We run a cell in which one machine turns square blanks into round parts, and an operator now swaps them by hand. We need a twin-head gantry loader, two hands on one travel axis, to do the swap.

1. Volume: 60 a year. Works cost, tested, no more than €12,000.
2. Each hand carries 2 kg. The machine may wait no more than 4 s for a swap.
3. Blanks are 56 to 60 mm across flats. Finished parts are round, 45 to 49 mm, and stand upright.
4. Each hand travels at least 700 mm along the line. Nest centres lie 160 to 250 mm ahead of the stand's centreline, and nest floors 660 mm above the shop floor. Parts must lift at least 60 mm clear.
5. The idle hand must be able to stand 100 mm further back than the working one.
6. Hands return to a taught place within 0.1 mm.
7. The standing frame is no longer than 1,400 mm, cable plugs excepted. With everything that moves, the unit stays within 1,750 mm along the line, 750 mm across and 1,600 mm high.
8. Mass: no more than 110 kg, for our lifting truck.
9. The floor is out of level by up to 10 mm under a stand. We will anchor it inside the machine's guard.
10. The cell's cabinet gives 48 V DC (30 A lasting, 45 A peak), EtherCAT, air at 6 bar, and a safety relay with two 24 V stop loops.
11. No hand may sink when power fails, and no part may drop when air fails.
12. Indoors and dry, with dust and the odd chip; no coolant jet.

## Design

**Four seconds at the machine**

The swap time settles the layout. I plan on 5 m/s² everywhere, and 250 mm/s for the lifts. A 100 mm stroke then takes 0.1/0.25 + 0.25/5 = 0.45 s. A single hand would have to carry the finished part away, fetch a blank and come back: two 700 mm trips at 500 mm/s (1.5 s each) and four pick or place moves of about 1.1 s, over 7 s in all. With two hands 204 mm apart, the machine waits for four lift strokes, two grips of 0.2 s and one shift of 204 mm: 1.8 + 0.4 + 0.5 = 2.7 s.

One cross slide under both hands would save an axis, but the idle hand could not then stand back. Each head gets its own reach of 150 mm, from 130 to 280 ahead of the centreline, and its own lift of 100 mm. Travel is 800 mm. Air cylinders would be cheaper, but they don't stop at taught places; all five axes are ball screws with servo motors.

**A stand that a truck can lift**

A solid steel bed of 150 x 50 x 1,250 would weigh 74 kg, and what it carries weighs about 52 kg, so it fails the 110 kg limit. I use 150 x 50 x 4 box tube with an 11 mm bed plate stitched on top. The moving mass is 17 kg of carriage, 17 kg of heads and hands and 4 kg of parts: 38 kg, or 373 N. At mid-span the tube alone sags FL³/48EI = 373 x 1,148³/(48 x 210,000 x 686,000) = 0.08 mm. The plate is faced after welding, because welding pulls it out of flat. Laser-cut feet carry M10 levelling screws with 12 mm of adjustment.

On the bed lies an extruded aluminium trough, 94 x 67, with the screw inside and a size 15 rail on each wall. The rails are only 76 apart. With both loaded heads (10.4 kg each) out at 280, the moment is 57 Nm, which puts about 940 N on the front rail and lifts the rear one with 570 N. Even if one block took all 940 N, that is an eighth of its dynamic rating of about 7.8 kN, so the narrow trough is good enough. Toe clamps hold it down without holes through the profile.

**Where the travel motor goes**

The beam's 1,250 mm is all used: 800 travel, 335 carriage plate, 35 stop pins, two 20 mm buffers and two 20 mm end plates. The pins are needed because the motor's socket mount projects 20 ahead of the carriage and would otherwise meet the end plate. From foot plate to air inlet the frame is 1,277 long. A motor and coupling on the end would add about 150 and break the 1,400 limit. So the screw stands still, drawn taut between the end plates, and a hollow motor in the carriage turns the nut. It gives 1.27 Nm; at a lead of 20 that is 1.27 x 2π/0.02 x 0.9 = 359 N, against 38 x 5 = 190 N for acceleration. The rest covers friction and the turning parts. The nut's thrust goes into a pair of 7906 angular-contact bearings.

**One small actuator, four times**

Cost decides the next choice. Reaches and lifts share one 100 W motor, one pair of 708 thrust bearings, one guide block and one 52 mm tube size. Screws, rods and their guides, tubes, coupling housings, motor shafts and end caps differ.

| Axis | Lead | Rated force | Load at 5 m/s² |
|---|---|---|---|
| Reach | 10 mm | 181 N | 10.4 x 5 = 52 N |
| Lift | 5 mm | 362 N | 5.2 x 14.8 = 77 N |

In-line motors end 1,440 above the floor and 329 behind the centreline. Both fit, so I need no belts to fold them back.

The lift rod is a hollow 30 mm ball spline, which guides the hand and stops it turning in one slim piece. A second spline could guide the reach, but it costs more than a rail, and its bush is 60 long where two rail blocks stand 80 apart. So a rail on an aluminium arm carries the head, and the reach rod only pushes. It slides and swings on an upright cross pin in the head plate, and has 0.4 mm of play in its sleeve, because a rod and a rail that both guide would fight. At full reach the front rail block sees 102 x (252 + 80)/80 = 423 N.

A 5 mm lead runs backwards under load, so each lift has a spring brake. Its 0.14 Nm holds 0.14 x 2π/0.005 = 176 N against 51 N.

**Holding a part without air**

A 42 mm piston drives a flat wedge, whose 45-degree slots move both jaws 8 mm. At 6 bar it pushes 1,385 x 0.6 = 831 N. With the closing spring's force added, and the losses in the wedge and the long fingers taken off, I estimate 240 N at each finger. Lifting 2 kg at 5 m/s² takes 30 N, or 99 N a finger at a friction of 0.15.

That spring sits over the piston. On the smallest part, 45 mm in its vees, the jaws stop 1.7 short of shut, and a spring of 3.2 wire would give 16.6 x 12.3 = 204 N, or 102 N a finger before friction. I estimate that 90 N or more would stay at each finger, which holds 2 x 0.15 x 90 = 27 N against a weight of 20 N. That is barely enough at rest and too little for the 30 N at full upward acceleration. To hold 40 N, twice the weight, the spring must give 204 x 40/27 = 302 N. So its wire is 3.4 thick, and it gives 21.6 x 14.1 = 305 N on that part. With the jaws open its 4.7 coils fill 16 of the 18 mm left, and it pushes 21.6 x 20.4 = 441 N against the 780 N that air has for opening. That stresses the wire to about 960 N/mm², so it is peened chrome-silicon steel. Its fatigue life, at about 660 to 960 N/mm² on every grip of that part, isn't shown and has to be worked out before release. The cabinet also stops the lifts gently when pressure falls.

The near hand's forked fingers grip a square blank on two pads a side. A 60 mm blank meets only the pads' inner lands, 2.5 wide and 31 apart over their outer edges, which still steadies it against twisting. The near pads open from 51 to 67. The far hand's plain fingers open from 39 to 55, and a shallow vee in each pad keeps a round part upright.

**Making sixty a year**

No casting tool pays at this volume. Most plates and blocks are milled from 6061, round pieces turned, sheet laser-cut and bent. Only the trough, the guide arm and the cable duct are extruded, since they are long and their closed hollows can't be milled. Upright and head plate each serve both sides of the unit, which saves a second program and fixture for each. Wedges are hardened 42CrMo4, fingers 7075, guide pistons bronze. Rails, screws, splines, bearings, frameless motors, brakes, drives, valves and chains are bought.

**Wires, hoses and building it**

Supply enters a duct behind the beam and reaches the carriage through a 52 mm wide chain. Five drives and two valves ride in a box on the carriage, so only power, bus, stop loops and one air hose cross the long axis. A slim chain serves each head, and free loops of hose follow the lift.

The bed is welded and faced first, then the legs are welded on and the frame is painted. The travel motor is threaded onto its screw and hung between the end plates, then come carriage, cross slides, heads, box and chains. Each rod is tightened on its nut before the tube hides the spanner flats. The travel nut is greased at the far stop, through the end of the screw. Two air hoses pass through the box lid, at three places, and must be released before it comes away.

**Check against the brief**

The model doesn't have the changes named below yet: it still has the reach stroke of 150, the hood and the home switch's old seat.

- Swap: met by calculation, 2.7 s; settling to be tested.
- 2 kg a hand: drives met; grip to be tested.
- Part sizes: met, with at least 3 mm clear a side when open (67 over a 60 blank, 55 over a 49 round).
- Travel 800 (700 asked), reach 130 to 280 (160 to 250 asked): met.
- Idle hand 100 further back: met for nests 230 or more ahead (120 at 250); missed nearer in, with only 30 at 160. The beam bars the way back to 60, so a question to the buyer before release: may the stand be anchored 70 further back? The reach would then need 190 of stroke, out to 320, and the swept width would grow to about 740.
- Nest height: met. Tips come down to 657 (near) and 638 (far), and rise 97 and 78 above the nest floor, with the feet flat on the ground. That gives the 60 of clear lift as long as the tips grip no more than 37 (near) and 18 (far) above the nest floor. Levelling adds up to 12, so the near pads may then grip from 9 above the nest floor.
- Return within 0.1 mm: to be tested.
- Frame 1,277 long: met. Swept space about 1,550 x 660 x 1,440, within 1,750 x 750 x 1,600: met.
- Mass: met on estimate. My budget is 85 kg; a tally with the heavy bed plate comes nearer 96. To be weighed.
- Floor: met, 12 mm of adjustment for 10 out of level. Each foot has four 14 mm holes for the anchors.
- Supply: 920 W is 19 A of the lasting 30: met. I estimate 43 A if all axes start at once, close to the 45 A limit, so the controller starts the travel 0.1 s ahead of the others. By then it is up to speed and draws 9.3 A at most, which makes 9.3 + 4 x 7 = 37 A. EtherCAT and the 6 bar air are used as the cabinet gives them. Both stop loops run through its safety relay on 24 V from the carriage; the relay must open them 0.2 s late, so that the drives can brake first, and the buyer has to confirm before release that it can.
- Power failure: met, by the brakes. Air failure: met on estimate, with 40 N of hold against 30 N at full upward acceleration; to be tested.
- Dust and chips: missed in part. A hood trails the carriage and overhangs the beam by 240 at the far stop. One that covered the whole screw would break the length limit, so the rest of the trough stays open and must be kept clean. Before delivery, roll-up covers from the end plates to the carriage must replace the hood, and the home switch needs a new seat. 123 of frame length is left for the covers' cases, which must stay below the base plate where it overhangs the far end; the far case must come off for greasing the travel nut. Still to be worked out are the bands' way past the buffers, stop pins and motor socket, with only 4 between the end plate's top and the base plate, and the place of the switch beside them.
- Cost: not costed, so the €12,000 isn't shown to be kept; bought parts, shop hours and testing must be priced before release. The shared actuator, the rail in place of a second spline, the two-sided plates and the absence of casting tools serve it.

design.py (build123d, millimetres) builds the pieces and their assembly, and ends with product, the parts list, where each made piece names the folder of its shop programs. Its other words: bodies: what moves as one, the first standing still; joins: how the copies of a body hold; joints: a tree, each at 0 in the pose drawn; stops: copies that meet at the end of a range; loops: pins that close a linkage; couples: gears, screws, belts and cables; springs: their two ends; cables: drawn only; order: each copy with the way it comes from, and how far; show: about six seconds of the product at work; yearly: how many are made in a year; spec: the ratings, loads, sizes and flows of such a product; drives: what moves each axis; tools: tool points with their payload. Part 1 of 4:

FILE: design.py
"""Twin-head gantry loader: one travel axis, two cross slides (reach), two lifts, two wedge grippers."""

import math
from dataclasses import dataclass
from functools import cache

from build123d import *


UP, DOWN = Vector(0, 0, 1), Vector(0, 0, -1)
REAR, FRONT = Vector(1, 0, 0), Vector(-1, 0, 0)
FAR, NEAR = Vector(0, 1, 0), Vector(0, -1, 0)
HERE, CUT = Location(), Mode.SUBTRACT

# ---------------------------------------------------------------- sizes
# Frame. Heights count from the top of the bed plate, y from its near end.
BED_HEIGHT = 860
BEAM_L, BEAM_W, BEAM_H, BEAM_WALL, BEAM_R = 1250, 150, 50, 4, 6
BED_T, BED_STOCK = 11, 1  # faced from 12 plate once it is welded to the beam
BED_WINDOW, BED_WINDOW_PITCH = (76, 350), 390
LEG_W, LEG_WALL, LEG_R, LEG_INSET = 100, 3, 7, 51
FOOT_L, FOOT_W, FOOT_TOE, FOOT_T, FOOT_WINDOW = 400, 120, 100, 8, ((65, 115), 50)
ANCHOR_PITCH, ANCHOR_D = (350, 46), 14
GUSSET_L, GUSSET_H, GUSSET_T, GUSSET_TIP, GUSSET_Y = 135, 80, 3, 8, 41
JACK_X, JACK_D, JACK_L, JACK_FLATS = 145, 10, 25, 16  # levelling screws
LEG_L = BED_HEIGHT - BED_T - BEAM_H - FOOT_T
DUCT_W, DUCT_H, DUCT_WALL, DUCT_Z = 30, 50, 2.5, -32
DUCT_RIB, DUCT_RIB_H = (7.5, 9.5), 1.5
DUCT_X, DUCT_BACK = (BEAM_W + DUCT_W) / 2, BEAM_W / 2 + DUCT_W
DUCT_ENTRY, DUCT_ENTRY_D, INLET_PITCH = 720, 30, 13
TRAY_START, TRAY_L, TRAY_W, TRAY_Z = 110, 480, 61, -31
TRAY_FLANGE, TRAY_LIP, SHEET, RIVET_NUT_D = 25, 16, 2, 6

# Travel axis
PLATE_T, PLATE_W, PLATE_Z = 20, 96, (2, 103)
PROFILE_L, PROFILE_W, PROFILE_H = BEAM_L - 2 * PLATE_T, 94, 67
CHANNEL_W, CHANNEL_FLOOR, TOE_GROOVE = 60, 29, (8, 15)
SCREW_Z, RAIL_SEAT, RAIL_X, TRAVEL_RAIL_L = 60, 65, 38, 1200
TOE_X, TOE_FIRST, TOE_PITCH, TOE_COUNT, TOE_H = 58, 37, 196, 7, 14
BUFFER_X, BUFFER_Z, BUFFER_D, BUFFER_L, STOP_SHANK = 33.5, 95, 16, 20, 6
HOLDER_T, HOLDER_PCD, HOLDER_PILOT, HOLDER_NOSE, JOURNAL_D = 10, 41, 30, 3, 15
STUB_D, STUB_L, STUB_WASHER_T = 12, 14, 2.5  # M12 x 1 ends of the travel screw: an 18 mm socket enters the end plate
# Size 15 profile rail with EGH15CA blocks
RAIL_W, RAIL_H, RAIL_PITCH = 15, 12.5, 60
RUNNER_H, RUNNER_W, RUNNER_L, RUNNER_HOLES = 24, 34, 57, 26
TRAVEL_RANGE, TRAVEL_LEAD = (-30, 770), 20
DRIVE_Y, DRIVE_L, DRIVE_W, DRIVE_COVER_T, DRIVE_LEADS = 188, 102, 56, 12, 12
TRAVEL_STATOR_D, NUT_BEARING_D, TAIL_BEARING_D = 50, 47, 37  # bearings 7906 and 6805
NUT_PAIR_W, LOCKNUT_L, TAIL_SHOULDER = 18, 9, 1.5
HOLLOW_END, HOLLOW_NECK, NUT_THREAD, LOCK_THREAD = DRIVE_L + 24, 37, (30, 1.5), (74, 81)
HOLLOW_START, TAIL_SEAT, PAIR_SEAT = -8, 25.01, 30.01  # k5
DRIVE_RETAINER_T, SEAL_GAP = 8, 0.3
TRAVEL_NUT_D, TRAVEL_NUT_L, TRAVEL_NUT_PILOT = 36, 44, 6
NUT_FLANGE_D, NUT_FLANGE_PCD, NUT_FLANGE_T = 52, 44, 10
GREASE_STATION = DRIVE_Y + HOLLOW_END + TRAVEL_RANGE[1] - PLATE_T + 14  # on the screw, under the nut at the far stop

# Carriage
CARRIAGE_W, CARRIAGE_Y, CARRIAGE_T, RUNNER_Y = 114, (105, 440), 18, (145, 385)
CARRIAGE_Z, SKIRT_W, SKIRT_H = RAIL_SEAT + RUNNER_H, 120, 9
BASE_Z, BASE_T, BASE_L, MIDDLE = CARRIAGE_Z + CARRIAGE_T, 21, 384, 357
DECK_Z = BASE_Z + BASE_T
TERMINAL_W, TERMINAL_Y, TERMINAL_Z, SOCKET_Y, SOCKET_RISE = 36, (85, 135), (97, 110), 106, 21
BAR_X, BAR_Y, BAR_W, BAR_T = (-27, 162), 185, 40, 12
GUARD_Y, GUARD_W, GUARD_H = (447, 720), 106, 37
HOME_Y, HOME_Z = 585, 75
MAGNET_D, MAGNET_T, CLINCH_D = 8, 3, 4.2
UPRIGHT_H, UPRIGHT_L, UPRIGHT_BACK, SLIDE_STATIONS = 82, 137, 37, (29, 109)
REACH_Z, TOP_Z, TOP_T = DECK_Z + UPRIGHT_H / 2, DECK_Z + UPRIGHT_H, 12
HEAD_PITCH, HEAD_X = 204, (-150, -231)
HEAD_Y, INWARD = (MIDDLE - HEAD_PITCH / 2, MIDDLE + HEAD_PITCH / 2), (1, -1)

# Control box
BOX_Z, BOX_L, BOX_W, BOX_H = TOP_Z + TOP_T, HEAD_PITCH + 58, 114, 90
VALVE_BOX_T, VALVE_BOX_WALL, VALVE_BOX_H = 50, 6, BOX_H - SHEET
BOX_SOCKET_Z, CHAIN_PORT_Z, HOSE_PORT = (79, 46), 12, (-20, -5)
CHAIN_PORT_D, TRAY_PORT_D = 18, 25
DRIVE_TRAY_L, DRIVE_TRAY_H, TRAY_PORT_Z = HEAD_PITCH - VALVE_BOX_T - 1, BOX_H - 2.5, 50
SERVO_X, SERVO_PITCH, SERVO_H = -23, 29, 45
BOARD_X, BOARD_W, BOARD_L, BOARD_HOLES = 31, 44, 150, (34, 70)
BOARD_T, SPACER_H = 1.6, 5
BOARD_HEADS = (-44, 24)
BOARD_PLUGS = {"J1": (-6, -67), "J7": (3, 9.5), "J16": (4.75, 1.5), **{f"J{k + 2}": (-5, 21 * (k - 2)) for k in range(5)},
               **{f"J{8 + 4 * h + k}": (x, start + y) for h, start in enumerate(BOARD_HEADS)
                  for k, (x, y) in enumerate(((17.5, 9), (17.5, 17), (17.5, 25), (4, 35)))}}
VALVE_W, VALVE_Z, FEED_LEVELS = 11, 42, (13, 24)  # outlets of the swivel fittings over a valve's pressure port

# Rod actuators. z runs from the rod end of the guide block to the motor, x toward the mounting face.
BLOCK_L, BLOCK_W, BLOCK_FRONT, BLOCK_SEAT, BLOCK_CHAMFER = 115, 74, -29, 13, 4
TONGUE_W, TONGUE_BACK = 48, 27
BUSH_D, BUSH_START, BUSH_END, SLEEVE_LAND = 45, 7, 67, 20
LOCK_STATIONS, NIPPLE_STATION = (21, 75), 101
TUBE_D, TUBE_BORE, SPIGOT_D = 52, 42, 48
TUBE_ROOM = 0.3  # at a tube's end and shoulder, so that its pins alone place it in the guide block
SWITCH_TIP = TUBE_BORE / 2 + 0.6
ROD_D, ROD_BORE, HUB_D, WIPER_D = 30, 16, 42, 38
ROD_THREAD, ROD_THREAD_L = 20, 12  # M20 x 1 for the ball nut
BUMPER_T, PISTON_T, NUT_L, NUT_NOSE = 5, 8, 31, 10
GREASE_GROOVE, GREASE_D = (3, 5), 1.8  # in piston and nut; an axis is greased with its piston under the nipple
ROD_FLOAT, SLEEVE_PLAY = 0.5, 0.4  # the rail guides a reach; its rod floats on a cross pin
REACH_STROKE, REACH_LEAD, REACH_OUT = 150, 10, (20, 20 + HEAD_X[0] - HEAD_X[1])
LIFT_STROKE, LIFT_LEAD, LIFT_OUT = 100, 5, (15, 82)
THRUST_L, THRUST_PAIR_W, RETAINER_T, LANTERN_BORE = 18, 14, 6, 28
REACH_HOME = BUSH_START + SLEEVE_LAND + BUMPER_T + REACH_STROKE
LIFT_HOME = BUSH_END + BUMPER_T + LIFT_STROKE
HOME_TO_THRUST = PISTON_T + NUT_L + BUMPER_T + RETAINER_T + THRUST_L
REACH_THRUST, LIFT_THRUST = REACH_HOME + HOME_TO_THRUST, LIFT_HOME + HOME_TO_THRUST
REACH_LANTERN_L, LIFT_LANTERN_L, COLLAR_D, COLLAR_T = 29, 96, 57, 12
REACH_TUBE_END, LIFT_TUBE_END = 374, 270
VENT_COUNT, VENT_W, VENT_STATIONS = 10, 6, (340, 360)
MOTOR_D, MOTOR_L, STATOR_D, STACK, RING_T = 43, 85, 36, (18, 66), 3
MOTOR_FLOOR, SHIELD_START, SHIELD_END, SHIELD_PCD = 8, 77, 89, 27
BRAKE_L, BRAKE_PILOT, ENCODER_D, ENCODER_PLUG_X, SHAFT_OUT = 16, (18, 1.5), 34, 7, 11
MOTOR_PILOT, MOTOR_BEARING_D, MOTOR_BEARING_W = 17, 16, 5
SHAFT_D, SHAFT_FLAT = 8.003, 3.6  # k5 for bearings 688 with C3 clearance; flat for the brake's hub
CAP_START, CAP_END, CAP_SKIRT, CAP_REACH, CAP_W, LID_T = MOTOR_L + RING_T, 121, 68, 44, 36, 3
TUBE_CAP_END, CAP_SOCKET = 107, (33, 8.5)
OUTLETS, OUTLET_D = ((101, -24), (98.3, 0)), 5.2  # station and angle of a reach motor's lead and encoder cable
LEAD_HOLE_D = 5.5  # through an end shield
FIT = 0.04  # slip fit, taken off the shaft
DOWEL_TIGHT, DOWEL_FREE = -0.015, 0.02  # reamers for the two ends of a dowel
LEAD_IN, DOWEL_LEAD_IN = 0.5, 0.3
NIP = 0.4  # a fixed pair of bearings stands proud of its seat by more than their tolerances (0.24 + 0.1), so its retainer clamps it
FLOAT = 0.5  # end play of a floating bearing
WASHER_SEAT, RELIEF_D, RELIEF_W = MOTOR_FLOOR - MOTOR_BEARING_W - FLOAT, 16.2, 0.7  # a wave washer's flat floor and its undercut

# Heads
LIFT_Z, FLANGE_Z = 120, 83
HEAD_BACK, HEAD_H, HUB_L, EAR_T = 31, 110, 16, 10
HUB_Z = REACH_Z - LIFT_Z
ARM_L, ARM_W, ARM_SPAN, ARM_PORTS, REACH_RAIL_L = 350, 20, (-37, 19), (-29, 11), 340
ARM_Y, ARM_SLOT = UPRIGHT_BACK + RUNNER_H, (-125, -3, 14, 5)
REACH_ROD_L = REACH_HOME - REACH_OUT[0] - CARRIAGE_W / 2 - HEAD_X[0] - HEAD_BACK
LIFT_ROD_L = LIFT_Z + LIFT_HOME - LIFT_OUT[0] - FLANGE_Z
CLAMP_STATION, CLAMP_H, CLAMP_W, CLAMP_TAIL, TAIL_W, SLIT = 223, 25, 62, 70, 40, 4
CLAMP_BORE = TUBE_D + 0.1
BRACKET_T, BRACKET_HOLES, HOSE_CLIP = 3, ((23, 49), (23, 26)), (4, 52)

# Grippers. z counts from the top of the housing; the jaws run along y.
GRIP_W, GRIP_L, GRIP_TOP_L, GRIP_STEP, GRIP_H = 50, 110, 76, -22, 52
COVER_T, FLANGE_T, FLANGE_HUB, FLANGE_HOLES = 5, 9, 18, (18, 31)
FLANGE_TOP = COVER_T + FLANGE_T
GASKET_T, GASKET_SEAT, GASKET_PLAN = 1, 0.8, (48, 54, 8.5)  # squeezed 20% when the cover lies on the housing
CYLINDER_D, CYLINDER_L, STEM_D, JAW_STROKE = 42, 17, 10, 8
STEM_SEAL_D, STEM_GROOVE = 14, (-20.6, -18)  # closed groove of the rod seal
SPRING_D, SPRING_WIRE, SPRING_COILS, SPRING_FREE = 32, 3.4, 2.7, 38.4  # peened chrome-silicon wire, 21.6 N/mm: 268 N with the jaws shut, 441 N open
SPRING_SEATS, SPRING_ROOM = (-14, 12), SPRING_D + 1  # in the piston and in the tool flange
END_FLUTE_D, END_FLUTE_DEPTH, END_FLUTE_Z = 6, 1.5, -4
END_HOLE_X, END_HOLE_Z, JAW_END_HOLE_Z = 16.5, (-27, -47), -36
RING_Z, RING_GROOVE = -12.4, (2.8, 1.65)  # for a cord of 2, squeezed 17%
PORT_Y, PORT_Z, AIR_X, AIR_D = 21, -15, -12, 2.5
JAW_W, JAW_TOP, JAW_BOTTOM, RIB_SPAN = 18, -31, -53, 25.5
RIB_Z, RIB_T = (-35, -41, -47), 3  # guide ribs with square flanks
WEDGE_T, PIN_Y, PIN_Z = 10, 8, -36.5
CARRIER_Y, CARRIER_BOTTOM, TENON_W, TENON_TOP = (15, 63), -97, 14, -77
FORK_FACE, FORK_W, FORK_GAP, FORK_TIP = 31.5, 69, 25, -187
FINGER_FACE, FINGER_W, FINGER_TIP, FINGER_BACK = 25.5, 29, -206, 50
PAD_L, PAD_W, PAD_T = 76, 21, 6
VEE_W, VEE_DEPTH, VEE_R = 16, 2, 6  # keeps a round part upright
SENSOR_X, SENSOR_Y = -37, 54
SENSOR_SLOTS = ((-31, -23, 11, 5), (0, -18, 22, 3), (31, -23, 11, 5))  # y, z, centres, width

# Energy chains: bend radius, link height, outer width, pitch, sag of the upper run
MAIN_CHAIN, MAIN_LOOP, MAIN_ENDS, MAIN_X = (84, 28, 52, 44, 3), 114, (187, 533), 135
SLIM_CHAIN, SLIM_LOOP, SLIM_MOVING, SLIM_FIXED = (70, 20, 28, 26, 6), (190, 146), 44, 76
CHAIN_FOOT, CHAIN_RIB_PITCH = 0.5, 9

# Metric threads: pitch, clearance hole, head, counterbore, key
THREAD = {2.5: (0.45, 2.9, 4.5, 5.5, 2), 3: (0.5, 3.4, 5.5, 6.5, 2.5), 4: (0.7, 4.5, 7, 8, 3),
          5: (0.8, 5.5, 8.5, 10, 4), 6: (1, 6.6, 10, 11, 5), 8: (1.25, 9, 13, 15, 6)}


# ---------------------------------------------------------------- places
def spots(facing, points):
    """Places at the points, with z along facing."""
    return [Plane(origin=point, z_dir=facing).location for point in points]


def polar(radius, angle, z=0):
    return Vector(radius * math.cos(math.radians(angle)), radius * math.sin(math.radians(angle)), z)


def radial(radius, z, angles):
    """Places round the z axis that face outward."""
    return [Plane(origin=polar(radius, a, z), x_dir=UP, z_dir=polar(1, a)).location for a in angles]


def both(size):
    return (-size, size)


def within(outer, inner):
    return [a * b for a in outer for b in inner]


DIAGONALS = (45, 135, 225, 315)
TURNED, OVER = Rot(0, 0, 180), Rot(180, 0, 0)
ALONG_BEAM = Plane(origin=(0, 0, 0), x_dir=FRONT, z_dir=FAR).location  # y up, z along the beam
BED = Pos(0, 0, BED_HEIGHT)
LEGS = [Pos(0, y, 0) for y in (LEG_INSET, BEAM_L - LEG_INSET)]
GUSSETS = within(within(LEGS, [HERE, TURNED]), [Pos(LEG_W / 2, y + GUSSET_T / 2, FOOT_T) * Rot(90, 0, 0) for y in both(GUSSET_Y)])
JACKS = [Pos(x, 0, 0) for x in both(JACK_X)]
BEAM = BED * Pos(0, 0, -BED_T - BEAM_H / 2)
DUCT = BED * Pos(DUCT_X, 0, DUCT_Z)
DUCT_CAP = DUCT * Pos(0, BEAM_L, 0) * ALONG_BEAM
TRAY = BED * Pos(DUCT_BACK, TRAY_START, TRAY_Z)
PROFILE = BED * Pos(0, PLATE_T, 0)
TOES = [BED * Pos(0, TOE_FIRST + k * TOE_PITCH, 0) * turn * Pos(-TOE_X, 0, 0)
        for turn in (HERE, TURNED) for k in range(TOE_COUNT)]
ENDS = [BED * Pos(0, PLATE_T, SCREW_Z), BED * Pos(0, BEAM_L - PLATE_T, SCREW_Z) * TURNED]
TRAVEL_RAILS = [BED * Pos(x, BEAM_L / 2, RAIL_SEAT) for x in both(RAIL_X)]
TRAVEL_RUNNERS = [BED * Pos(x, y, RAIL_SEAT) for x in both(RAIL_X) for y in RUNNER_Y]
DRIVE = BED * Pos(0, DRIVE_Y, SCREW_Z) * ALONG_BEAM
CARRIAGE = BED * Pos(0, CARRIAGE_Y[0], CARRIAGE_Z)
STOP_PINS = within([BED], spots(NEAR, [(x, CARRIAGE_Y[0], BUFFER_Z) for x in both(BUFFER_X)]))
TERMINAL = BED * Pos(0, SOCKET_Y, TERMINAL_Z[0])
MOTOR_SOCKET = BED * Pos(0, SOCKET_Y, TERMINAL_Z[1])
BASE = BED * Pos(0, MIDDLE, BASE_Z)
BAR = BED * Pos(0, BAR_Y, DECK_Z)
GUARD = BED * Pos(0, GUARD_Y[0], BASE_Z)
HOME_SWITCH = BED * Pos(-GUARD_W / 2, HOME_Y, HOME_Z)
HOME_MAGNET = BED * spots(FRONT, [(-PROFILE_W / 2, HOME_Y + TRAVEL_RANGE[0], 59.5)])[0]
TOP = BED * Pos(0, MIDDLE, TOP_Z)
BOX = BED * Pos(0, MIDDLE, BOX_Z)
VALVE_BOXES = [BED * Pos(0, y, BOX_Z) for y in HEAD_Y]
VALVE_PORT = Plane((HOSE_PORT[0], VALVE_BOX_T / 2 - VALVE_BOX_WALL - VALVE_W, VALVE_Z), x_dir=UP, z_dir=NEAR).location
SERVOS = [BOX * Pos(SERVO_X, k * SERVO_PITCH, SHEET) for k in range(-2, 3)]
BOARD = BOX * Pos(BOARD_X, 0, SHEET + SPACER_H)
LID_PORTS = spots(UP, [(HOSE_PORT[0], y + HOSE_PORT[1], BOX_H) for y in (-HEAD_PITCH / 2, -25, HEAD_PITCH / 2)])
TRAY_PORT, CHAIN_PORT = spots(REAR, [(BOX_W / 2, 0, z) for z in (TRAY_PORT_Z, CHAIN_PORT_Z)])
BOX_SOCKETS = spots(REAR, [(BOX_W / 2, 0, z) for z in BOX_SOCKET_Z])
INLETS = spots(UP, [(0, y, 4) for y in both(INLET_PITCH)])

REACHES = [BED * Plane((-CARRIAGE_W / 2, y, REACH_Z), x_dir=FAR * side, z_dir=REAR).location
           for y, side in zip(HEAD_Y, INWARD)]
LIFTS = [BED * Pos(x, y, LIFT_Z) for x, y in zip(HEAD_X, HEAD_Y)]
BLOCKS = REACHES + LIFTS
REACH_NUTS = [place * Pos(0, 0, REACH_HOME - out) for place, out in zip(REACHES, REACH_OUT)]
LIFT_NUTS = [place * Pos(0, 0, LIFT_HOME - out) for place, out in zip(LIFTS, LIFT_OUT)]
REACH_RODS, LIFT_RODS = within(REACH_NUTS, [Pos(0, 0, -REACH_ROD_L)]), within(LIFT_NUTS, [Pos(0, 0, -LIFT_ROD_L)])
THRUSTS = within(REACHES, [Pos(0, 0, REACH_THRUST)]) + within(LIFTS, [Pos(0, 0, LIFT_THRUST)])
REACH_MOTORS = within(THRUSTS[:2], [Pos(0, 0, REACH_LANTERN_L)])
LIFT_MOTORS = within(THRUSTS[2:], [Pos(0, 0, LIFT_LANTERN_L)])
MOTORS = REACH_MOTORS + LIFT_MOTORS
MOTOR_BACKS = REACH_MOTORS + within(LIFT_MOTORS, [Pos(0, 0, BRAKE_L)])
ENCODERS = within(MOTOR_BACKS, [Pos(0, 0, SHIELD_END)])
REACH_SWITCH = radial(SWITCH_TIP, REACH_HOME + PISTON_T / 2, [0])[0]
LIFT_SWITCH = radial(SWITCH_TIP, LIFT_HOME + PISTON_T / 2, [60])[0]
NIPPLE = spots(FRONT, [(BLOCK_FRONT, 0, NIPPLE_STATION)])[0]
ROD_SWITCHES = within(REACHES, [REACH_SWITCH]) + within(LIFTS, [LIFT_SWITCH])
LEAD_WAY = Pos(-SHIELD_PCD / 2, 0, 0)
CAP_OUTLETS = [radial(TUBE_D / 2, station, [angle])[0] for station, angle in OUTLETS]
CAP_SOCKETS = spots(DOWN, [(CAP_SOCKET[0], y, CAP_SKIRT) for y in both(CAP_SOCKET[1])])
SLIDE_RUNNERS = [Plane((ARM_Y, 0, z), x_dir=NEAR, z_dir=FRONT).location for z in SLIDE_STATIONS]
HEAD_PLATES = [place * Pos(0, 0, HUB_Z) * turn for place, turn in zip(LIFTS, (HERE, OVER))]
ARMS = within(HEAD_PLATES, [Pos(BLOCK_SEAT + EAR_T + ARM_L / 2, ARM_Y, 0)])
ARM_RAIL = Plane((0, 0, 0), x_dir=UP, z_dir=NEAR).location
CLAMPS = within(LIFTS, [Pos(0, 0, CLAMP_STATION)])
BRACKETS = [place * Pos(0, BRACKET_T / 2 - side * (BLOCK_W + BRACKET_T) / 2, HUB_Z) * Rot(90, 0, 0) for place, side in zip(LIFTS, INWARD)]
GRIPPERS = within(LIFT_RODS, [Pos(0, 0, -FLANGE_TOP)])
JAWS = within(GRIPPERS, [HERE, TURNED])
JAW_MAGNET = Pos(0, GRIP_TOP_L / 2 + 2, JAW_TOP - 0.2)  # under its switch when the jaw is shut
AIR_PORTS = [Plane((-GRIP_W / 2, y, PORT_Z), x_dir=NEAR, z_dir=FRONT).location for y in both(PORT_Y)]
GRIP_NIPPLE = spots(FRONT, [(-GRIP_W / 2, 0, RIB_Z[1])])[0]
FORK_PADS = [Plane((x, FORK_FACE, FORK_TIP + PAD_L / 2), x_dir=UP, z_dir=NEAR).location
             for x in both((FORK_W + FORK_GAP) / 4)]
FINGER_PADS = [Plane((0, FINGER_FACE, FINGER_TIP + PAD_L / 2), x_dir=UP, z_dir=NEAR).location]
PADS = within(JAWS[:2], FORK_PADS) + within(JAWS[2:], FINGER_PADS)
ELBOW_TURNS = ((0, -25), (205, 180))
ELBOWS = [place * port * Rot(0, 0, -turn) for place, turns in zip(GRIPPERS, ELBOW_TURNS) for port, turn in zip(AIR_PORTS, turns)]
MAIN_BEND = BED * Pos(MAIN_X, MAIN_LOOP, TRAY_Z + CHAIN_FOOT + MAIN_CHAIN[1] / 2 + MAIN_CHAIN[0]) * Rot(0, 0, -90)
SLIM_BENDS = [BED * Pos(x, y, BOX_Z + CHAIN_FOOT + SLIM_CHAIN[1] / 2 + SLIM_CHAIN[0]) for x, y in zip(SLIM_LOOP, HEAD_Y)]
MAIN_RUNS = tuple(end - MAIN_LOOP for end in MAIN_ENDS)
SLIM_RUNS = [(loop - x - SLIM_MOVING, loop - SLIM_FIXED) for loop, x in zip(SLIM_LOOP, HEAD_X)]


# ---------------------------------------------------------------- screw and dowel patterns
@dataclass
class Screws:
    """Like screws. Their spots lie on the tapped face, z toward the heads; grip is from there to the screw's origin."""
    name: str
    m: float
    length: float
    grip: float
    spots: list
    kind: str = "ISO4762"


BUTTON, SUNK, SET, DOWEL = "ISO7380", "ISO10642", "ISO4026", "ISO2338"
HARD_DOWEL, PULL_DOWEL = "ISO8734", "DIN7979"
PINS = (DOWEL, HARD_DOWEL, PULL_DOWEL)


def rail_spots(length):
    count = math.ceil(length / RAIL_PITCH)
    return spots(UP, [(0, (k - (count - 1) / 2) * RAIL_PITCH, 0) for k in range(count)])


def grid(facing, xs, ys, zs):
    return spots(facing, [(x, y, z) for x in xs for y in ys for z in zs])


def ring(facing, pcd, z, angles=DIAGONALS):
    return spots(facing, [polar(pcd / 2, a, z) for a in angles])


def chain_feet(size, runs):
    radius, height, width, _, sag = size
    return [spot for run, z in zip(runs, (radius + sag, -radius))
            for spot in grid(UP, [8 - run], both(width / 4), [z - height / 2 - CHAIN_FOOT])]


RUNNER_SPOTS = grid(UP, both(RUNNER_HOLES / 2), both(RUNNER_HOLES / 2), [RUNNER_H])
UPRIGHT_ROWS = both(HEAD_PITCH / 2 - 21)
DUCT_SCREWS = Screws("Duct screw", 4, 8, DUCT_WALL, grid(REAR, [BEAM_W / 2], range(100, BEAM_L, 350), [0]), BUTTON)
DUCT_CAP_SCREWS = Screws("Duct cap screw", 3, 8, DUCT_WALL + 0.2, grid(FRONT, [DUCT_WALL + 0.2 - DUCT_W / 2], [0], [-6]), BUTTON)
TRAY_SCREWS = Screws("Tray screw", 4, 12, SHEET, grid(REAR, [0], range(30, TRAY_L, 140), [-18]), BUTTON)
TOE_SCREWS = Screws("Toe screw", 6, 16, 7.5, [HERE])
BED_DOWELS = Screws("Bed dowel", 6, 16, 6, grid(UP, [PROFILE_W / 2 + 3], [TOE_FIRST + k * TOE_PITCH for k in (0.5, 5.5)], [0]), DOWEL)
END_SCREWS = Screws("End plate screw", 5, 25, 15, grid(NEAR, both(41), [0], (0, -40)))
END_DOWELS = Screws("End plate dowel", 4, 20, 12, grid(NEAR, both(26), [0], [-34]), DOWEL)  # reamed once the screw is lined up
HOLDER_SCREWS = Screws("Holder screw", 5, 25, 15, within([ALONG_BEAM], ring(DOWN, HOLDER_PCD, 0, range(0, 360, 90))))
JOURNAL_SCREWS = Screws("Journal set screw", 5, 16, -3.5, within([ALONG_BEAM], radial(26, HOLDER_T / 2, [45])), SET)
BUFFER_SCREWS = Screws("Buffer screw", 5, 12, 7, grid(NEAR, both(BUFFER_X), [0], [BUFFER_Z - SCREW_Z]))
TRAVEL_RAIL_SCREWS = Screws("Travel rail screw", 4, 16, 7.2, rail_spots(TRAVEL_RAIL_L))
RUNNER_SCREWS = Screws("Carriage screw", 4, 16, 11, RUNNER_SPOTS)
DRIVE_COVER_SCREWS = Screws("Drive cover screw", 4, 16, 7.5, grid(DOWN, both(22), both(22), [0]))
DRIVE_RETAINER_SCREWS = Screws("Drive retainer screw", 4, 16, DRIVE_RETAINER_T, grid(UP, both(22), both(22), [DRIVE_L]), SUNK)
TRAVEL_NUT_SCREWS = Screws("Travel nut screw", 4, 16, 8, ring(UP, NUT_FLANGE_PCD, HOLLOW_END, range(0, 360, 60)))
DRIVE_SCREWS = Screws("Drive screw", 4, 20, 12, grid(FAR, both(23), [CARRIAGE_Z - SCREW_Z], (26, 76)))
DRIVE_DOWELS = Screws("Drive dowel", 4, 16, 8, grid(FAR, both(23), [CARRIAGE_Z - SCREW_Z], [51]), DOWEL)
READ_HEAD_SCREWS = Screws("Read head screw", 2.5, 6, 1.5, ring(UP, 43.5, 2, (20, 70)))
TERMINAL_SCREWS = Screws("Terminal screw", 3, 16, 9.5, grid(UP, both(12), [21], [0]))
BASE_SCREWS = Screws("Base screw", 6, 30, 17, grid(UP, both(47), (-178, -141, 0), [0]))
BASE_DOWELS = Screws("Base dowel", 6, 20, 10, spots(UP, [(-20, -110, 0), (20, 0, 0)]), DOWEL)
BAR_SCREWS = Screws("Bar screw", 6, 16, 5.5, grid(UP, (-14, 30), [0], [0]))
GUARD_SCREWS = Screws("Guard screw", 3, 8, SHEET, grid(DOWN, both(35), (18, 95), [0]), SUNK)
HOME_SCREWS = Screws("Home switch screw", 3, 8, 4.5, grid(FRONT, [0], both(15), [0]))
UPRIGHT_SCREWS = Screws("Upright screw", 6, 25, 14, grid(DOWN, (-20, 48), UPRIGHT_ROWS, [BASE_T]))
UPRIGHT_DOWELS = Screws("Upright dowel", 4, 16, 8, grid(UP, (-32, 14), UPRIGHT_ROWS, [BASE_T]), DOWEL)
TOP_SCREWS = Screws("Top plate screw", 6, 16, 5.5, grid(UP, (-20, 48), UPRIGHT_ROWS, [0]))
SLIDE_SCREWS = Screws("Slide screw", 4, 10, 5, within(SLIDE_RUNNERS, RUNNER_SPOTS))
REACH_RAIL_SCREWS = Screws("Reach rail screw", 4, 16, 7.2, within([ARM_RAIL], rail_spots(REACH_RAIL_L)))
ARM_SCREWS = Screws("Arm screw", 6, 20, EAR_T, grid(FRONT, [BLOCK_SEAT + EAR_T], [ARM_Y + ARM_W / 2], ARM_PORTS))
ARM_DOWELS = Screws("Arm dowel", 3, 12, 6, grid(FRONT, [BLOCK_SEAT + EAR_T], [ARM_Y + 4], (ARM_SPAN[0] + 4, ARM_SPAN[1] - 4)), DOWEL)
VALVE_BOX_SCREWS = Screws("Valve housing screw", 4, 16, VALVE_BOX_WALL, grid(UP, both(35), [-14], [0]))
VALVE_SCREWS = Screws("Valve screw", 3, 16, VALVE_W, grid(NEAR, (-30, -9), [VALVE_BOX_T / 2 - VALVE_BOX_WALL], [VALVE_Z]))
SERVO_SCREWS = Screws("Servo screw", 3, 12, SHEET + 3, grid(UP, both(25), [0], [-SHEET]))
BOARD_SCREWS = Screws("Board screw", 3, 16, SHEET + SPACER_H + BOARD_T,
                      grid(UP, both(BOARD_HOLES[0] / 2), (0, *both(BOARD_HOLES[1])), [-SHEET - SPACER_H]))
LID_SCREWS = Screws("Box lid screw", 3, 8, SHEET, grid(UP, both(38), [0], [VALVE_BOX_H]), BUTTON)
MOUNT_SCREWS = Screws("Block screw", 5, 20, 10, grid(REAR, [BLOCK_SEAT], both(30.5), (12, 86)))
BUSH_SCREWS = Screws("Bush set screw", 5, 12, -3.5, radial(BLOCK_W / 2, LOCK_STATIONS[0], (90, 270)), SET)
TUBE_PINS = Screws("Tube pin", 5, 16, 13.4, radial(SPIGOT_D / 2, LOCK_STATIONS[1], (90, 270)), PULL_DOWEL)
THRUST_SCREWS = Screws("Thrust screw", 3, 30, THRUST_L + RETAINER_T, ring(DOWN, 35, 0))
TUBE_SCREWS = Screws("Tube screw", 4, 10, 4, radial(MOTOR_D / 2, 6, (90, 270)), SUNK)
MOTOR_SCREWS = Screws("Motor screw", 2.5, 10, 4, ring(DOWN, 22, 0))
SHIELD_SCREWS = Screws("Shield screw", 3, 8, 3.1, radial(STATOR_D / 2, SHIELD_START + 3.5, (150, 330)), SUNK)
ENCODER_SPOTS, CAP_SPOTS = (ring(UP, SHIELD_PCD, SHIELD_END, angles) for angles in ((60, 240), (120, 300)))
ENCODER_SCREWS = Screws("Encoder screw", 3, 12, SPACER_H + BOARD_T, ENCODER_SPOTS)
BRAKE_SCREWS = Screws("Brake screw", 3, 25, BRAKE_L, ring(UP, SHIELD_PCD, SHIELD_END, (90, 270)))
TUBE_CAP_SCREWS = Screws("Tube cap screw", 3, 25, TUBE_CAP_END - SHIELD_END, CAP_SPOTS, SUNK)
CAP_SCREWS = Screws("Motor cap screw", 3, 40, CAP_END + LID_T - SHIELD_END, CAP_SPOTS, SUNK)
CAP_PLUGS = Screws("Cap plug", 5, 5, 0, grid(NEAR, [23], [-CAP_W / 2], [CAP_START + 6.5]), SET)
ROD_SCREWS = Screws("Rod screw", 4, 12, 5.4, radial(ROD_D / 2, 9, DIAGONALS), SUNK)
ROD_KEYS = Screws("Rod key", 4, 10, (HUB_D - ROD_D) / 2, radial(ROD_D / 2, 4, [0]), DOWEL)  # a gripper goes on one way only
ROD_PINS = Screws("Rod pin", 8, 40, 20, spots(FAR, [(0, 0, HUB_L / 2)]), DOWEL)
CLAMP_PINS = Screws("Clamp pin", 4, 10, 5.4, radial(TUBE_D / 2, CLAMP_H / 2, [180]), PULL_DOWEL)
PINCH_SCREWS = Screws("Pinch screw", 4, 30, 18, grid(NEAR, [38], [SLIT / 2], (6.5, 18.5)))
BRACKET_SCREWS = [Screws("Bracket screw", 3, 8, BRACKET_T, spots(NEAR, [(x, -BLOCK_W / 2, side * z) for x, z in BRACKET_HOLES]), BUTTON)
                  for side in INWARD]
CLIP_SCREWS = Screws("Hose clip screw", 2.5, 6, 3.5, [HERE], BUTTON)
CLIPS = [place * Plane((HOSE_CLIP[0], -side * (BLOCK_W / 2 + BRACKET_T), HUB_Z + HOSE_CLIP[1]), x_dir=FRONT, z_dir=NEAR * side).location
         for place, side in zip(LIFTS, INWARD)]
FLANGE_SCREWS = Screws("Flange screw", 5, 30, FLANGE_TOP, grid(UP, *map(both, FLANGE_HOLES), [0]))  # long enough to draw the spring down
FLANGE_DOWELS = Screws("Flange dowel", 4, 16, 11, grid(UP, [0], both(FLANGE_HOLES[1]), [0]), DOWEL)
AIR_PLUGS = Screws("Air plug", 3, 4, -0.5, grid(FAR, [AIR_X], [GRIP_TOP_L / 2], [PORT_Z]), SET)
WEDGE_SCREWS = Screws("Wedge screw", 4, 20, 13, grid(DOWN, [0], [0], [JAW_TOP]))
JAW_PINS = Screws("Jaw pin", 5, JAW_W, JAW_W / 2, grid(REAR, [0], [PIN_Y], [PIN_Z]), HARD_DOWEL)
SWITCH_SCREWS = Screws("Jaw switch screw", 3, 10, 5, grid(FAR, both(6), [GRIP_TOP_L / 2], [-12]), BUTTON)
CARRIER_SCREWS = Screws("Carrier screw", 5, 25, 17, grid(DOWN, [0], (32, 48), [JAW_BOTTOM]))
CARRIER_DOWELS = Screws("Carrier dowel", 4, 12, 6, grid(DOWN, [0], [40], [JAW_BOTTOM]), DOWEL)
FINGER_SCREWS = Screws("Finger screw", 5, 20, 8, grid(REAR, [TENON_W / 2], (38, 55), [TENON_TOP - 10]))
PAD_SCREWS = Screws("Pad screw", 3, 10, PAD_T - VEE_DEPTH - 0.2, grid(UP, both(26), [0], [0]), SUNK)
HOLDER_BLOCK_SCREWS = Screws("Sensor holder screw", 3, 16, 8.5, grid(FRONT, [-GRIP_W / 2], (SENSOR_Y - 4, SENSOR_Y + 4), [-60]))
AMPLIFIER_SCREWS = Screws("Amplifier screw", 3, 12, 7, grid(FRONT, [SENSOR_X], [SENSOR_Y], (-71, -83)))
SENSOR_SCREWS = Screws("Part sensor screw", 3, 10, 5, grid(NEAR, [0], [CARRIER_Y[0]], (-62, -71)))
MAIN_CHAIN_SCREWS = Screws("Main chain screw", 4, 12, 4, chain_feet(MAIN_CHAIN, MAIN_RUNS), BUTTON)
SLIM_CHAIN_SCREWS = [Screws("Slim chain screw", 3, 10, 4, chain_feet(SLIM_CHAIN, runs), SUNK) for runs in SLIM_RUNS]


# ---------------------------------------------------------------- features, for use inside BuildPart
def block(x, y, z, mode=Mode.ADD):
    """A box between the limits x, y and z."""
    with Locations((sum(x) / 2, sum(y) / 2, sum(z) / 2)):
        Box(*(abs(b - a) for a, b in (x, y, z)), mode=mode)


def boss(places, d, start, end, mode=Mode.ADD):
    with Locations(*within(places, [Pos(0, 0, (start + end) / 2)])):
        Cylinder(d / 2, abs(end - start), mode=mode)


def hole(places, d, start, end):
    boss(places, d, start, end, CUT)


def lead_in(places, d, size=LEAD_IN):
    """A chamfer on the mouth of a bore below each place."""
    with Locations(*within(places, [Pos(0, 0, -size / 2)])):
        Cone(d / 2, d / 2 + size, size, mode=CUT)


def seat(place, d, depth):
    """A bore below the place, with its lead-in."""
    hole([place], d, -depth, 0)
    lead_in([place], d)


def outline(plane, corners):
    """A sketch through corners (u, v) or (u, v, radius)."""
    with BuildSketch(plane) as sketch:
        Polygon(*[corner[:2] for corner in corners], align=None)
        for u, v, radius in (corner for corner in corners if len(corner) == 3 and corner[2]):
            fillet(sketch.vertices().sort_by_distance((u, v, 0))[0], radius)
    return sketch.sketch


def prism(axis, corners, start, end, mode=Mode.ADD):
    """An outline extruded along "x" (corners in y, z), "y" (x, z) or "z" (x, y)."""
    plane, way = {"x": (Plane.YZ, REAR), "y": (Plane.XZ, FAR), "z": (Plane.XY, UP)}[axis]
    extrude(outline(Plane(way * start, plane.x_dir, plane.z_dir), corners), end - start, dir=way, mode=mode)


def oblong(u, v, radius=0):
    return [(u[0], v[0], radius), (u[1], v[0], radius), (u[1], v[1], radius), (u[0], v[1], radius)]


def mirrored(half):
    """The whole of an outline that is symmetric about u = 0."""
    return half + [(-corner[0], *corner[1:]) for corner in reversed(half)]


def flared(wide, mouth, floor):
    """Section of a groove about u = 0, with a lead-in on each side of its mouth."""
    return mirrored([(wide / 2 + LEAD_IN, mouth), (wide / 2, mouth + math.copysign(LEAD_IN, floor - mouth)), (wide / 2, floor)])


def slot(place, centres, width, depth, mode=CUT):
    """A slot along the place's x, below it."""
    with BuildSketch(Plane(place)) as sketch:
        SlotCenterToCenter(centres, width)
    extrude(sketch.sketch, -depth, mode=mode)


def stepped(steps, start, side, lead):
    """Corners (r, z) of steps (diameter, end); each edge that can be seen from an end gets a lead-in."""
    radii, corners = [side * d / 2 for d, _ in steps], []
    for k, (d, end) in enumerate(steps):
        first, last = (lead if rise > 1.4 else min(lead, 0.3) if rise > 0.45 else 0
                       for rise in (radii[k] - max(others, default=-999) for others in (radii[:k], radii[k + 1:])))
        first, last = (first, last) if d else (0, 0)
        corners += [(d / 2 - side * first, start), (d / 2, start + first), (d / 2, end - last), (d / 2 - side * last, end)]
        start = end
    return list(dict.fromkeys(corners))


def turned(outside, inside=0, start=0, lead=LEAD_IN):
    """A round piece along z from steps (diameter, end); inside is such a list too, or one diameter."""
    inside = inside if isinstance(inside, list) else [(inside, outside[-1][1])]
    corners = stepped(outside, start, 1, lead) + stepped(inside, start, -1, lead)[::-1]
    revolve(outline(Plane.XZ, corners), Axis.Z)


def seen(screws, units, piece):
    """The spots of screws that are laid out in the units, as a piece at its own place has them."""
    return within([piece.inverse()], within(units, screws.spots))


def tap(screws, units=(HERE,), piece=HERE, through=None):
    """Tapped holes, blind with their core drill, or through a wall so thick."""
    places, pitch = seen(screws, units, piece), THREAD[screws.m][0]
    depth = through or math.ceil(screws.length - screws.grip + 1.5 * pitch)
    hole(places, screws.m, -depth, 0)
    if not through:
        hole(places, screws.m - pitch, -depth - math.ceil(2 * pitch), -depth)


def clear(screws, thick, units=(HERE,), piece=HERE, start=0):
    """Clearance holes up to thick above the tapped face, with the counterbore or countersink of the heads."""
    places, (_, wide, _, counterbore, _) = seen(screws, units, piece), THREAD[screws.m]
    hole(places, wide, start, thick)
    if screws.kind == SUNK and thick >= screws.grip:
        rim = 1.12 * screws.m + thick - screws.grip
        with Locations(*within(places, [Pos(0, 0, thick - (rim - wide / 2) / 2)])):
            Cone(wide / 2, rim, rim - wide / 2, mode=CUT)
    elif thick > screws.grip:
        hole(places, counterbore, screws.grip, thick)


def ream(dowels, side, units=(HERE,), piece=HERE, through=None):
    """Reamed holes for dowels, with a lead-in: free above (1) the joint face, tight below (-1) it."""
    places, d = within(seen(dowels, units, piece), [OVER if side > 0 else HERE]), dowels.m + (DOWEL_FREE if side > 0 else DOWEL_TIGHT)
    depth = through or (dowels.grip if side > 0 else dowels.length - dowels.grip) + 1
    hole(places, d, -depth, 0)
    lead_in(places, d, DOWEL_LEAD_IN)
    if not through:
        hole(places, dowels.m - 0.2, -depth - 0.5, -depth)


def pin_hole(pins, start, mouth, units=(HERE,)):
    """Tight holes for cross pins that are pressed in from outside."""
    places = seen(pins, units, HERE)
    hole(places, pins.m + DOWEL_TIGHT, start, mouth)
    lead_in(within(places, [Pos(0, 0, mouth)]), pins.m + DOWEL_TIGHT, pins.m / 10)


def box_section(axis, wide, high, wall, radius, length):
    prism(axis, oblong(both(wide / 2), both(high / 2), radius), 0, length)
    prism(axis, oblong(both(wide / 2 - wall), both(high / 2 - wall), max(radius - wall, 0)), 0, length, CUT)


def hexagon(flats, start, end, mode=Mode.ADD):
    prism("z", [tuple(polar(flats / math.sqrt(3), a))[:2] for a in range(0, 360, 60)], start, end, mode)


# ---------------------------------------------------------------- frame
def make_foot_plate():
    waist, toe = FOOT_W / 2, FOOT_TOE / 2
    with BuildPart() as foot:
        prism("z", mirrored([(waist, -waist), (FOOT_L / 2, -toe, 10), (FOOT_L / 2, toe, 10), (waist, waist)]), 0, FOOT_T)
        hole(grid(UP, both(ANCHOR_PITCH[0] / 2), both(ANCHOR_PITCH[1] / 2), [0]), ANCHOR_D, 0, FOOT_T)
        hole([HERE], 60, 0, FOOT_T)  # vents and drains the leg
        hole(JACKS, JACK_D, 0, FOOT_T)  # M10
        for side in both(1):
            prism("z", oblong([side * x for x in FOOT_WINDOW[0]], both(FOOT_WINDOW[1] / 2), 10), 0, FOOT_T, CUT)
    return foot.part


def make_gusset():  # its corner clears the leg's weld
    tip = GUSSET_TIP
    with BuildPart() as gusset:
        prism("z", [(tip, 0), (GUSSET_L, 0), (GUSSET_L, tip), (tip, GUSSET_H), (0, GUSSET_H), (0, tip)], 0, GUSSET_T)
    return gusset.part


def make_leg():
    with BuildPart() as leg:
        box_section("z", LEG_W, LEG_W, LEG_WALL, LEG_R, LEG_L)
    return leg.part


def make_beam():
    with BuildPart() as beam:
        box_section("y", BEAM_W, BEAM_H, BEAM_WALL, BEAM_R, BEAM_L)
        tap(DUCT_SCREWS, through=BEAM_WALL)
    return beam.part


def make_bed_plate():
    with BuildPart() as plate:
        block(both(BEAM_W / 2), (0, BEAM_L), (-BED_T, 0))
        for y in (BEAM_L / 2 + k * BED_WINDOW_PITCH for k in (-1, 0, 1)):
            prism("z", oblong(both(BED_WINDOW[0] / 2), (y - BED_WINDOW[1] / 2, y + BED_WINDOW[1] / 2), 15), -BED_T, 0, CUT)
        tap(TOE_SCREWS, TOES, BED, through=BED_T)
        ream(BED_DOWELS, -1, through=BED_T)  # the profile is laid against these
    return plate.part


def duct_section():
    """Outline and void of the cable duct, whose floor and roof are ribbed."""
    side, roof, (inner, outer) = DUCT_W / 2 - DUCT_WALL, DUCT_H / 2 - DUCT_WALL, DUCT_RIB
    corner = [(side, roof), (outer, roof), (outer, roof - DUCT_RIB_H), (inner, roof - DUCT_RIB_H), (inner, roof)]
    return oblong(both(DUCT_W / 2), both(DUCT_H / 2), 1), mirrored([(u, -v, 0.5) for u, v in corner[::-1]] + [(u, v, 0.5) for u, v in corner])


def make_cable_duct():
    outside, void = duct_section()
    with BuildPart() as duct:
        prism("y", outside, 0, BEAM_L)
        prism("y", void, 0, BEAM_L, CUT)
        clear(DUCT_SCREWS, DUCT_WALL, [BEAM], DUCT)
        hole(seen(DUCT_SCREWS, [BEAM], DUCT), 12, DUCT_W - DUCT_WALL, DUCT_W)  # for the driver
        for place in seen(TRAY_SCREWS, [TRAY], DUCT):
            seat(place, RIVET_NUT_D, DUCT_WALL)
        clear(DUCT_CAP_SCREWS, DUCT_CAP_SCREWS.grip, [DUCT_CAP], DUCT)
        hole(spots(REAR, [(DUCT_W / 2, DUCT_ENTRY, 0)]), DUCT_ENTRY_D, -DUCT_WALL, 0)
    return duct.part


def make_duct_cap():  # carries the supply's sockets
    with BuildPart() as cap:
        prism("z", oblong(both(DUCT_W / 2), both(DUCT_H / 2), 1), 0, 4)
        prism("z", oblong(both(DUCT_W / 2 - DUCT_WALL - 0.2), both(DUCT_H / 2 - DUCT_WALL - 0.2), 11), -11, 0)
        hole(INLETS, 12, -15, 0)  # M12 x 1
        hole([Pos(4, 0, 0)], 5, -11, 4)  # M5 air passage
        tap(DUCT_CAP_SCREWS)
    return cap.part


def make_chain_tray():
    t = SHEET
    with BuildPart() as tray:
        prism("y", [(0, -TRAY_FLANGE), (t, -TRAY_FLANGE), (t, -t, t), (TRAY_W, -t, 2 * t), (TRAY_W, TRAY_LIP),
                    (TRAY_W - t, TRAY_LIP), (TRAY_W - t, 0, t), (0, 0, 2 * t)], 0, TRAY_L)
        clear(TRAY_SCREWS, t)
        hole(seen(MAIN_CHAIN_SCREWS, [MAIN_BEND], TRAY), THREAD[MAIN_CHAIN_SCREWS.m][1], -t, 0)
    return tray.part


# ---------------------------------------------------------------- travel axis
def profile_section(seat_stock=0):
    """Outline and voids of the travel profile; the die leaves stock on the rail seats."""
    side, shoulder, wall, top = PROFILE_W / 2, RAIL_X + RAIL_W / 2, CHANNEL_W / 2, RAIL_SEAT + seat_stock
    ribs = [corner for z in (20, 52) for corner in ((side, z - 0.6), (side - 0.6, z), (side, z + 0.6))]
    groove = [(side, TOE_GROOVE[0]), (side - 5, TOE_GROOVE[0]), (side - 5, TOE_GROOVE[1]), (side, TOE_GROOVE[1])]
    half = [(side, 0), *groove, *ribs, (side, PROFILE_H), (shoulder, PROFILE_H), (shoulder, top), (wall, top),
            (wall, CHANNEL_FLOOR + 6), (wall - 6, CHANNEL_FLOOR)]
    voids = [[(2, 4, 2), (37, 4, 2), (35, 21, 2), (21, 21, 2), (19, 25, 2), (2, 25, 2)], oblong((34, 43), (27, 50), 2)]
    return mirrored(half), voids + [[(-u, v, radius) for u, v, radius in void] for void in voids]


def make_travel_profile():
    outside, voids = profile_section()
    with BuildPart() as profile:
        prism("y", outside, 0, PROFILE_L)
        for void in voids:
            prism("y", void, 0, PROFILE_L, CUT)
        tap(TRAVEL_RAIL_SCREWS, TRAVEL_RAILS, PROFILE)
        tap(END_SCREWS, ENDS, PROFILE)
        ream(END_DOWELS, -1, ENDS, PROFILE)
        hole([PROFILE.inverse() * HOME_MAGNET], MAGNET_D + 0.1, -MAGNET_T, 0)
    return profile.part


def make_toe_clamp():
    body = TOE_X - PROFILE_W / 2 - 0.5
    with BuildPart() as clamp:
        block((-10, body), both(16), (0, TOE_H))
        block((body, body + 4.5), both(16), (TOE_GROOVE[0], TOE_H))
        block((-6, body), both(16), (0, 0.5), CUT)  # it bears on heel and toe only
        clear(TOE_SCREWS, TOE_H)
    return clamp.part


def make_end_plate():
    side, low, high = PLATE_W / 2, PLATE_Z[0] - SCREW_Z, PLATE_Z[1] - SCREW_Z
    with BuildPart() as plate:
        prism("y", mirrored([(side, low), (side, high - 2), (side - 2, high)]), -PLATE_T, 0)
        seat(ALONG_BEAM, HOLDER_PILOT, PLATE_T)
        for screws in (END_SCREWS, HOLDER_SCREWS, BUFFER_SCREWS):
            clear(screws, PLATE_T)
        ream(END_DOWELS, 1, through=PLATE_T)
    return plate.part

def make_screw_holder():
    with BuildPart() as holder:
        turned([(HOLDER_PILOT - FIT, 0), (52, HOLDER_T)], JOURNAL_D, start=-HOLDER_NOSE)
        tap(HOLDER_SCREWS, piece=ALONG_BEAM, through=HOLDER_T)
        tap(JOURNAL_SCREWS, piece=ALONG_BEAM, through=20)
    return holder.part


def drive_outline(top):
    side = DRIVE_W / 2
    return mirrored([(side - 3, -side), (side, 3 - side), (side, top)])


def make_drive_housing():
    top = CARRIAGE_Z - SCREW_Z
    with BuildPart() as housing:
        prism("z", drive_outline(top), 0, DRIVE_L - NIP)
        hole([HERE], 44, 0, DRIVE_L)
        seat(OVER, TRAVEL_STATOR_D, DRIVE_L - 26)
        seat(Pos(0, 0, DRIVE_L - NIP), NUT_BEARING_D, NUT_PAIR_W - NIP)  # 7906 pair, H7
        hole(spots(FAR, [(0, top, DRIVE_LEADS)]), 14, -6, 0)
        for screws in (DRIVE_COVER_SCREWS, DRIVE_RETAINER_SCREWS, DRIVE_SCREWS):
            tap(screws)
        ream(DRIVE_DOWELS, -1)
    return housing.part


def make_drive_cover():
    with BuildPart() as cover:
        prism("z", drive_outline(DRIVE_W / 2), -DRIVE_COVER_T, 0)
        boss([HERE], TRAVEL_STATOR_D - FIT, 0, 2)
        hole([HERE], 31, -DRIVE_COVER_T, 2)
        seat(Pos(0, 0, 2), TAIL_BEARING_D, 7 + 2 * FLOAT)  # 6805, H7, floating
        clear(DRIVE_COVER_SCREWS, DRIVE_COVER_T)
        tap(READ_HEAD_SCREWS)
    return cover.part


def make_drive_retainer():  # its bore is a gap seal round the shaft, packed with grease
    with BuildPart() as retainer:
        prism("z", drive_outline(DRIVE_W / 2), 0, DRIVE_RETAINER_T)
        seat(Pos(0, 0, DRIVE_RETAINER_T), HOLLOW_NECK + 2 * SEAL_GAP, DRIVE_RETAINER_T)
        hole([HERE], 41, 0, 1)  # clears the inner ring
        clear(DRIVE_RETAINER_SCREWS, DRIVE_RETAINER_T, piece=Pos(0, 0, DRIVE_L))
    return retainer.part


def make_hollow_shaft(stock=0):
    """Carries the rotor, and the ball nut on a pilot and flange; stock is left on the diameters that are ground."""
    with BuildPart() as shaft:
        turned([(TAIL_SEAT + stock, TAIL_SHOULDER), (27, LOCK_THREAD[0]), (NUT_THREAD[0], LOCK_THREAD[1]), (27.6, DRIVE_L - NUT_PAIR_W),
                (PAIR_SEAT + stock, DRIVE_L), (HOLLOW_NECK, HOLLOW_END - NUT_FLANGE_T), (NUT_FLANGE_D, HOLLOW_END)],
               [(21.5, HOLLOW_END - TRAVEL_NUT_PILOT - 0.5), (TRAVEL_NUT_D - stock, HOLLOW_END)], start=HOLLOW_START)
        tap(TRAVEL_NUT_SCREWS, through=NUT_FLANGE_T)
        hole(radial(NUT_FLANGE_D / 2, HOLLOW_END - NUT_FLANGE_T / 2, (90, 270)), 5.2, -4, 0)  # for a pin spanner
    return shaft.part


def make_shaft_locknut():  # slimmer than a KM6, to pass into the stator
    with BuildPart() as nut:
        turned([(40, LOCKNUT_L - 1), (36, LOCKNUT_L)], NUT_THREAD[0], lead=0.3)
        hole(radial(20, 4, range(0, 360, 90)), 3.2, -2.5, 0)  # for a pin spanner
    return nut.part


def make_carriage_plate():
    length, floor = CARRIAGE_Y[1] - CARRIAGE_Y[0], TERMINAL_Z[0] - CARRIAGE_Z
    with BuildPart() as plate:
        block(both(SKIRT_W / 2), (0, length), (-SKIRT_H, CARRIAGE_T))
        block(both(RAIL_X + RUNNER_W / 2 + 0.2), (0, length), (-SKIRT_H, 0), CUT)
        prism("z", oblong(both(TERMINAL_W / 2 + 0.2), (-10, TERMINAL_Y[1] - CARRIAGE_Y[0] + 0.2), 5.5), floor, CARRIAGE_T, CUT)
        prism("z", oblong(both(6), (-10, DRIVE_Y + DRIVE_LEADS + 6 - CARRIAGE_Y[0]), 5.5), 0, 10, CUT)  # cable way
        clear(RUNNER_SCREWS, CARRIAGE_T, TRAVEL_RUNNERS, CARRIAGE)
        clear(DRIVE_SCREWS, CARRIAGE_T, [DRIVE], CARRIAGE)
        ream(DRIVE_DOWELS, 1, [DRIVE], CARRIAGE, through=CARRIAGE_T)
        tap(TERMINAL_SCREWS, [TERMINAL], CARRIAGE, through=floor)
        tap(BASE_SCREWS, [BASE], CARRIAGE, through=CARRIAGE_T)
        ream(BASE_DOWELS, -1, [BASE], CARRIAGE)
        hole(within([CARRIAGE.inverse()], STOP_PINS), STOP_SHANK, -13, 0)
        hole(within([CARRIAGE.inverse()], STOP_PINS), STOP_SHANK - 0.2, -13.5, -13)
    return plate.part


def make_stop_pin():
    with BuildPart() as pin:
        turned([(STOP_SHANK + 0.03, 0), (13, 5), (8, CARRIAGE_Y[0] + TRAVEL_RANGE[0] - PLATE_T - BUFFER_L)], start=-12)
    return pin.part
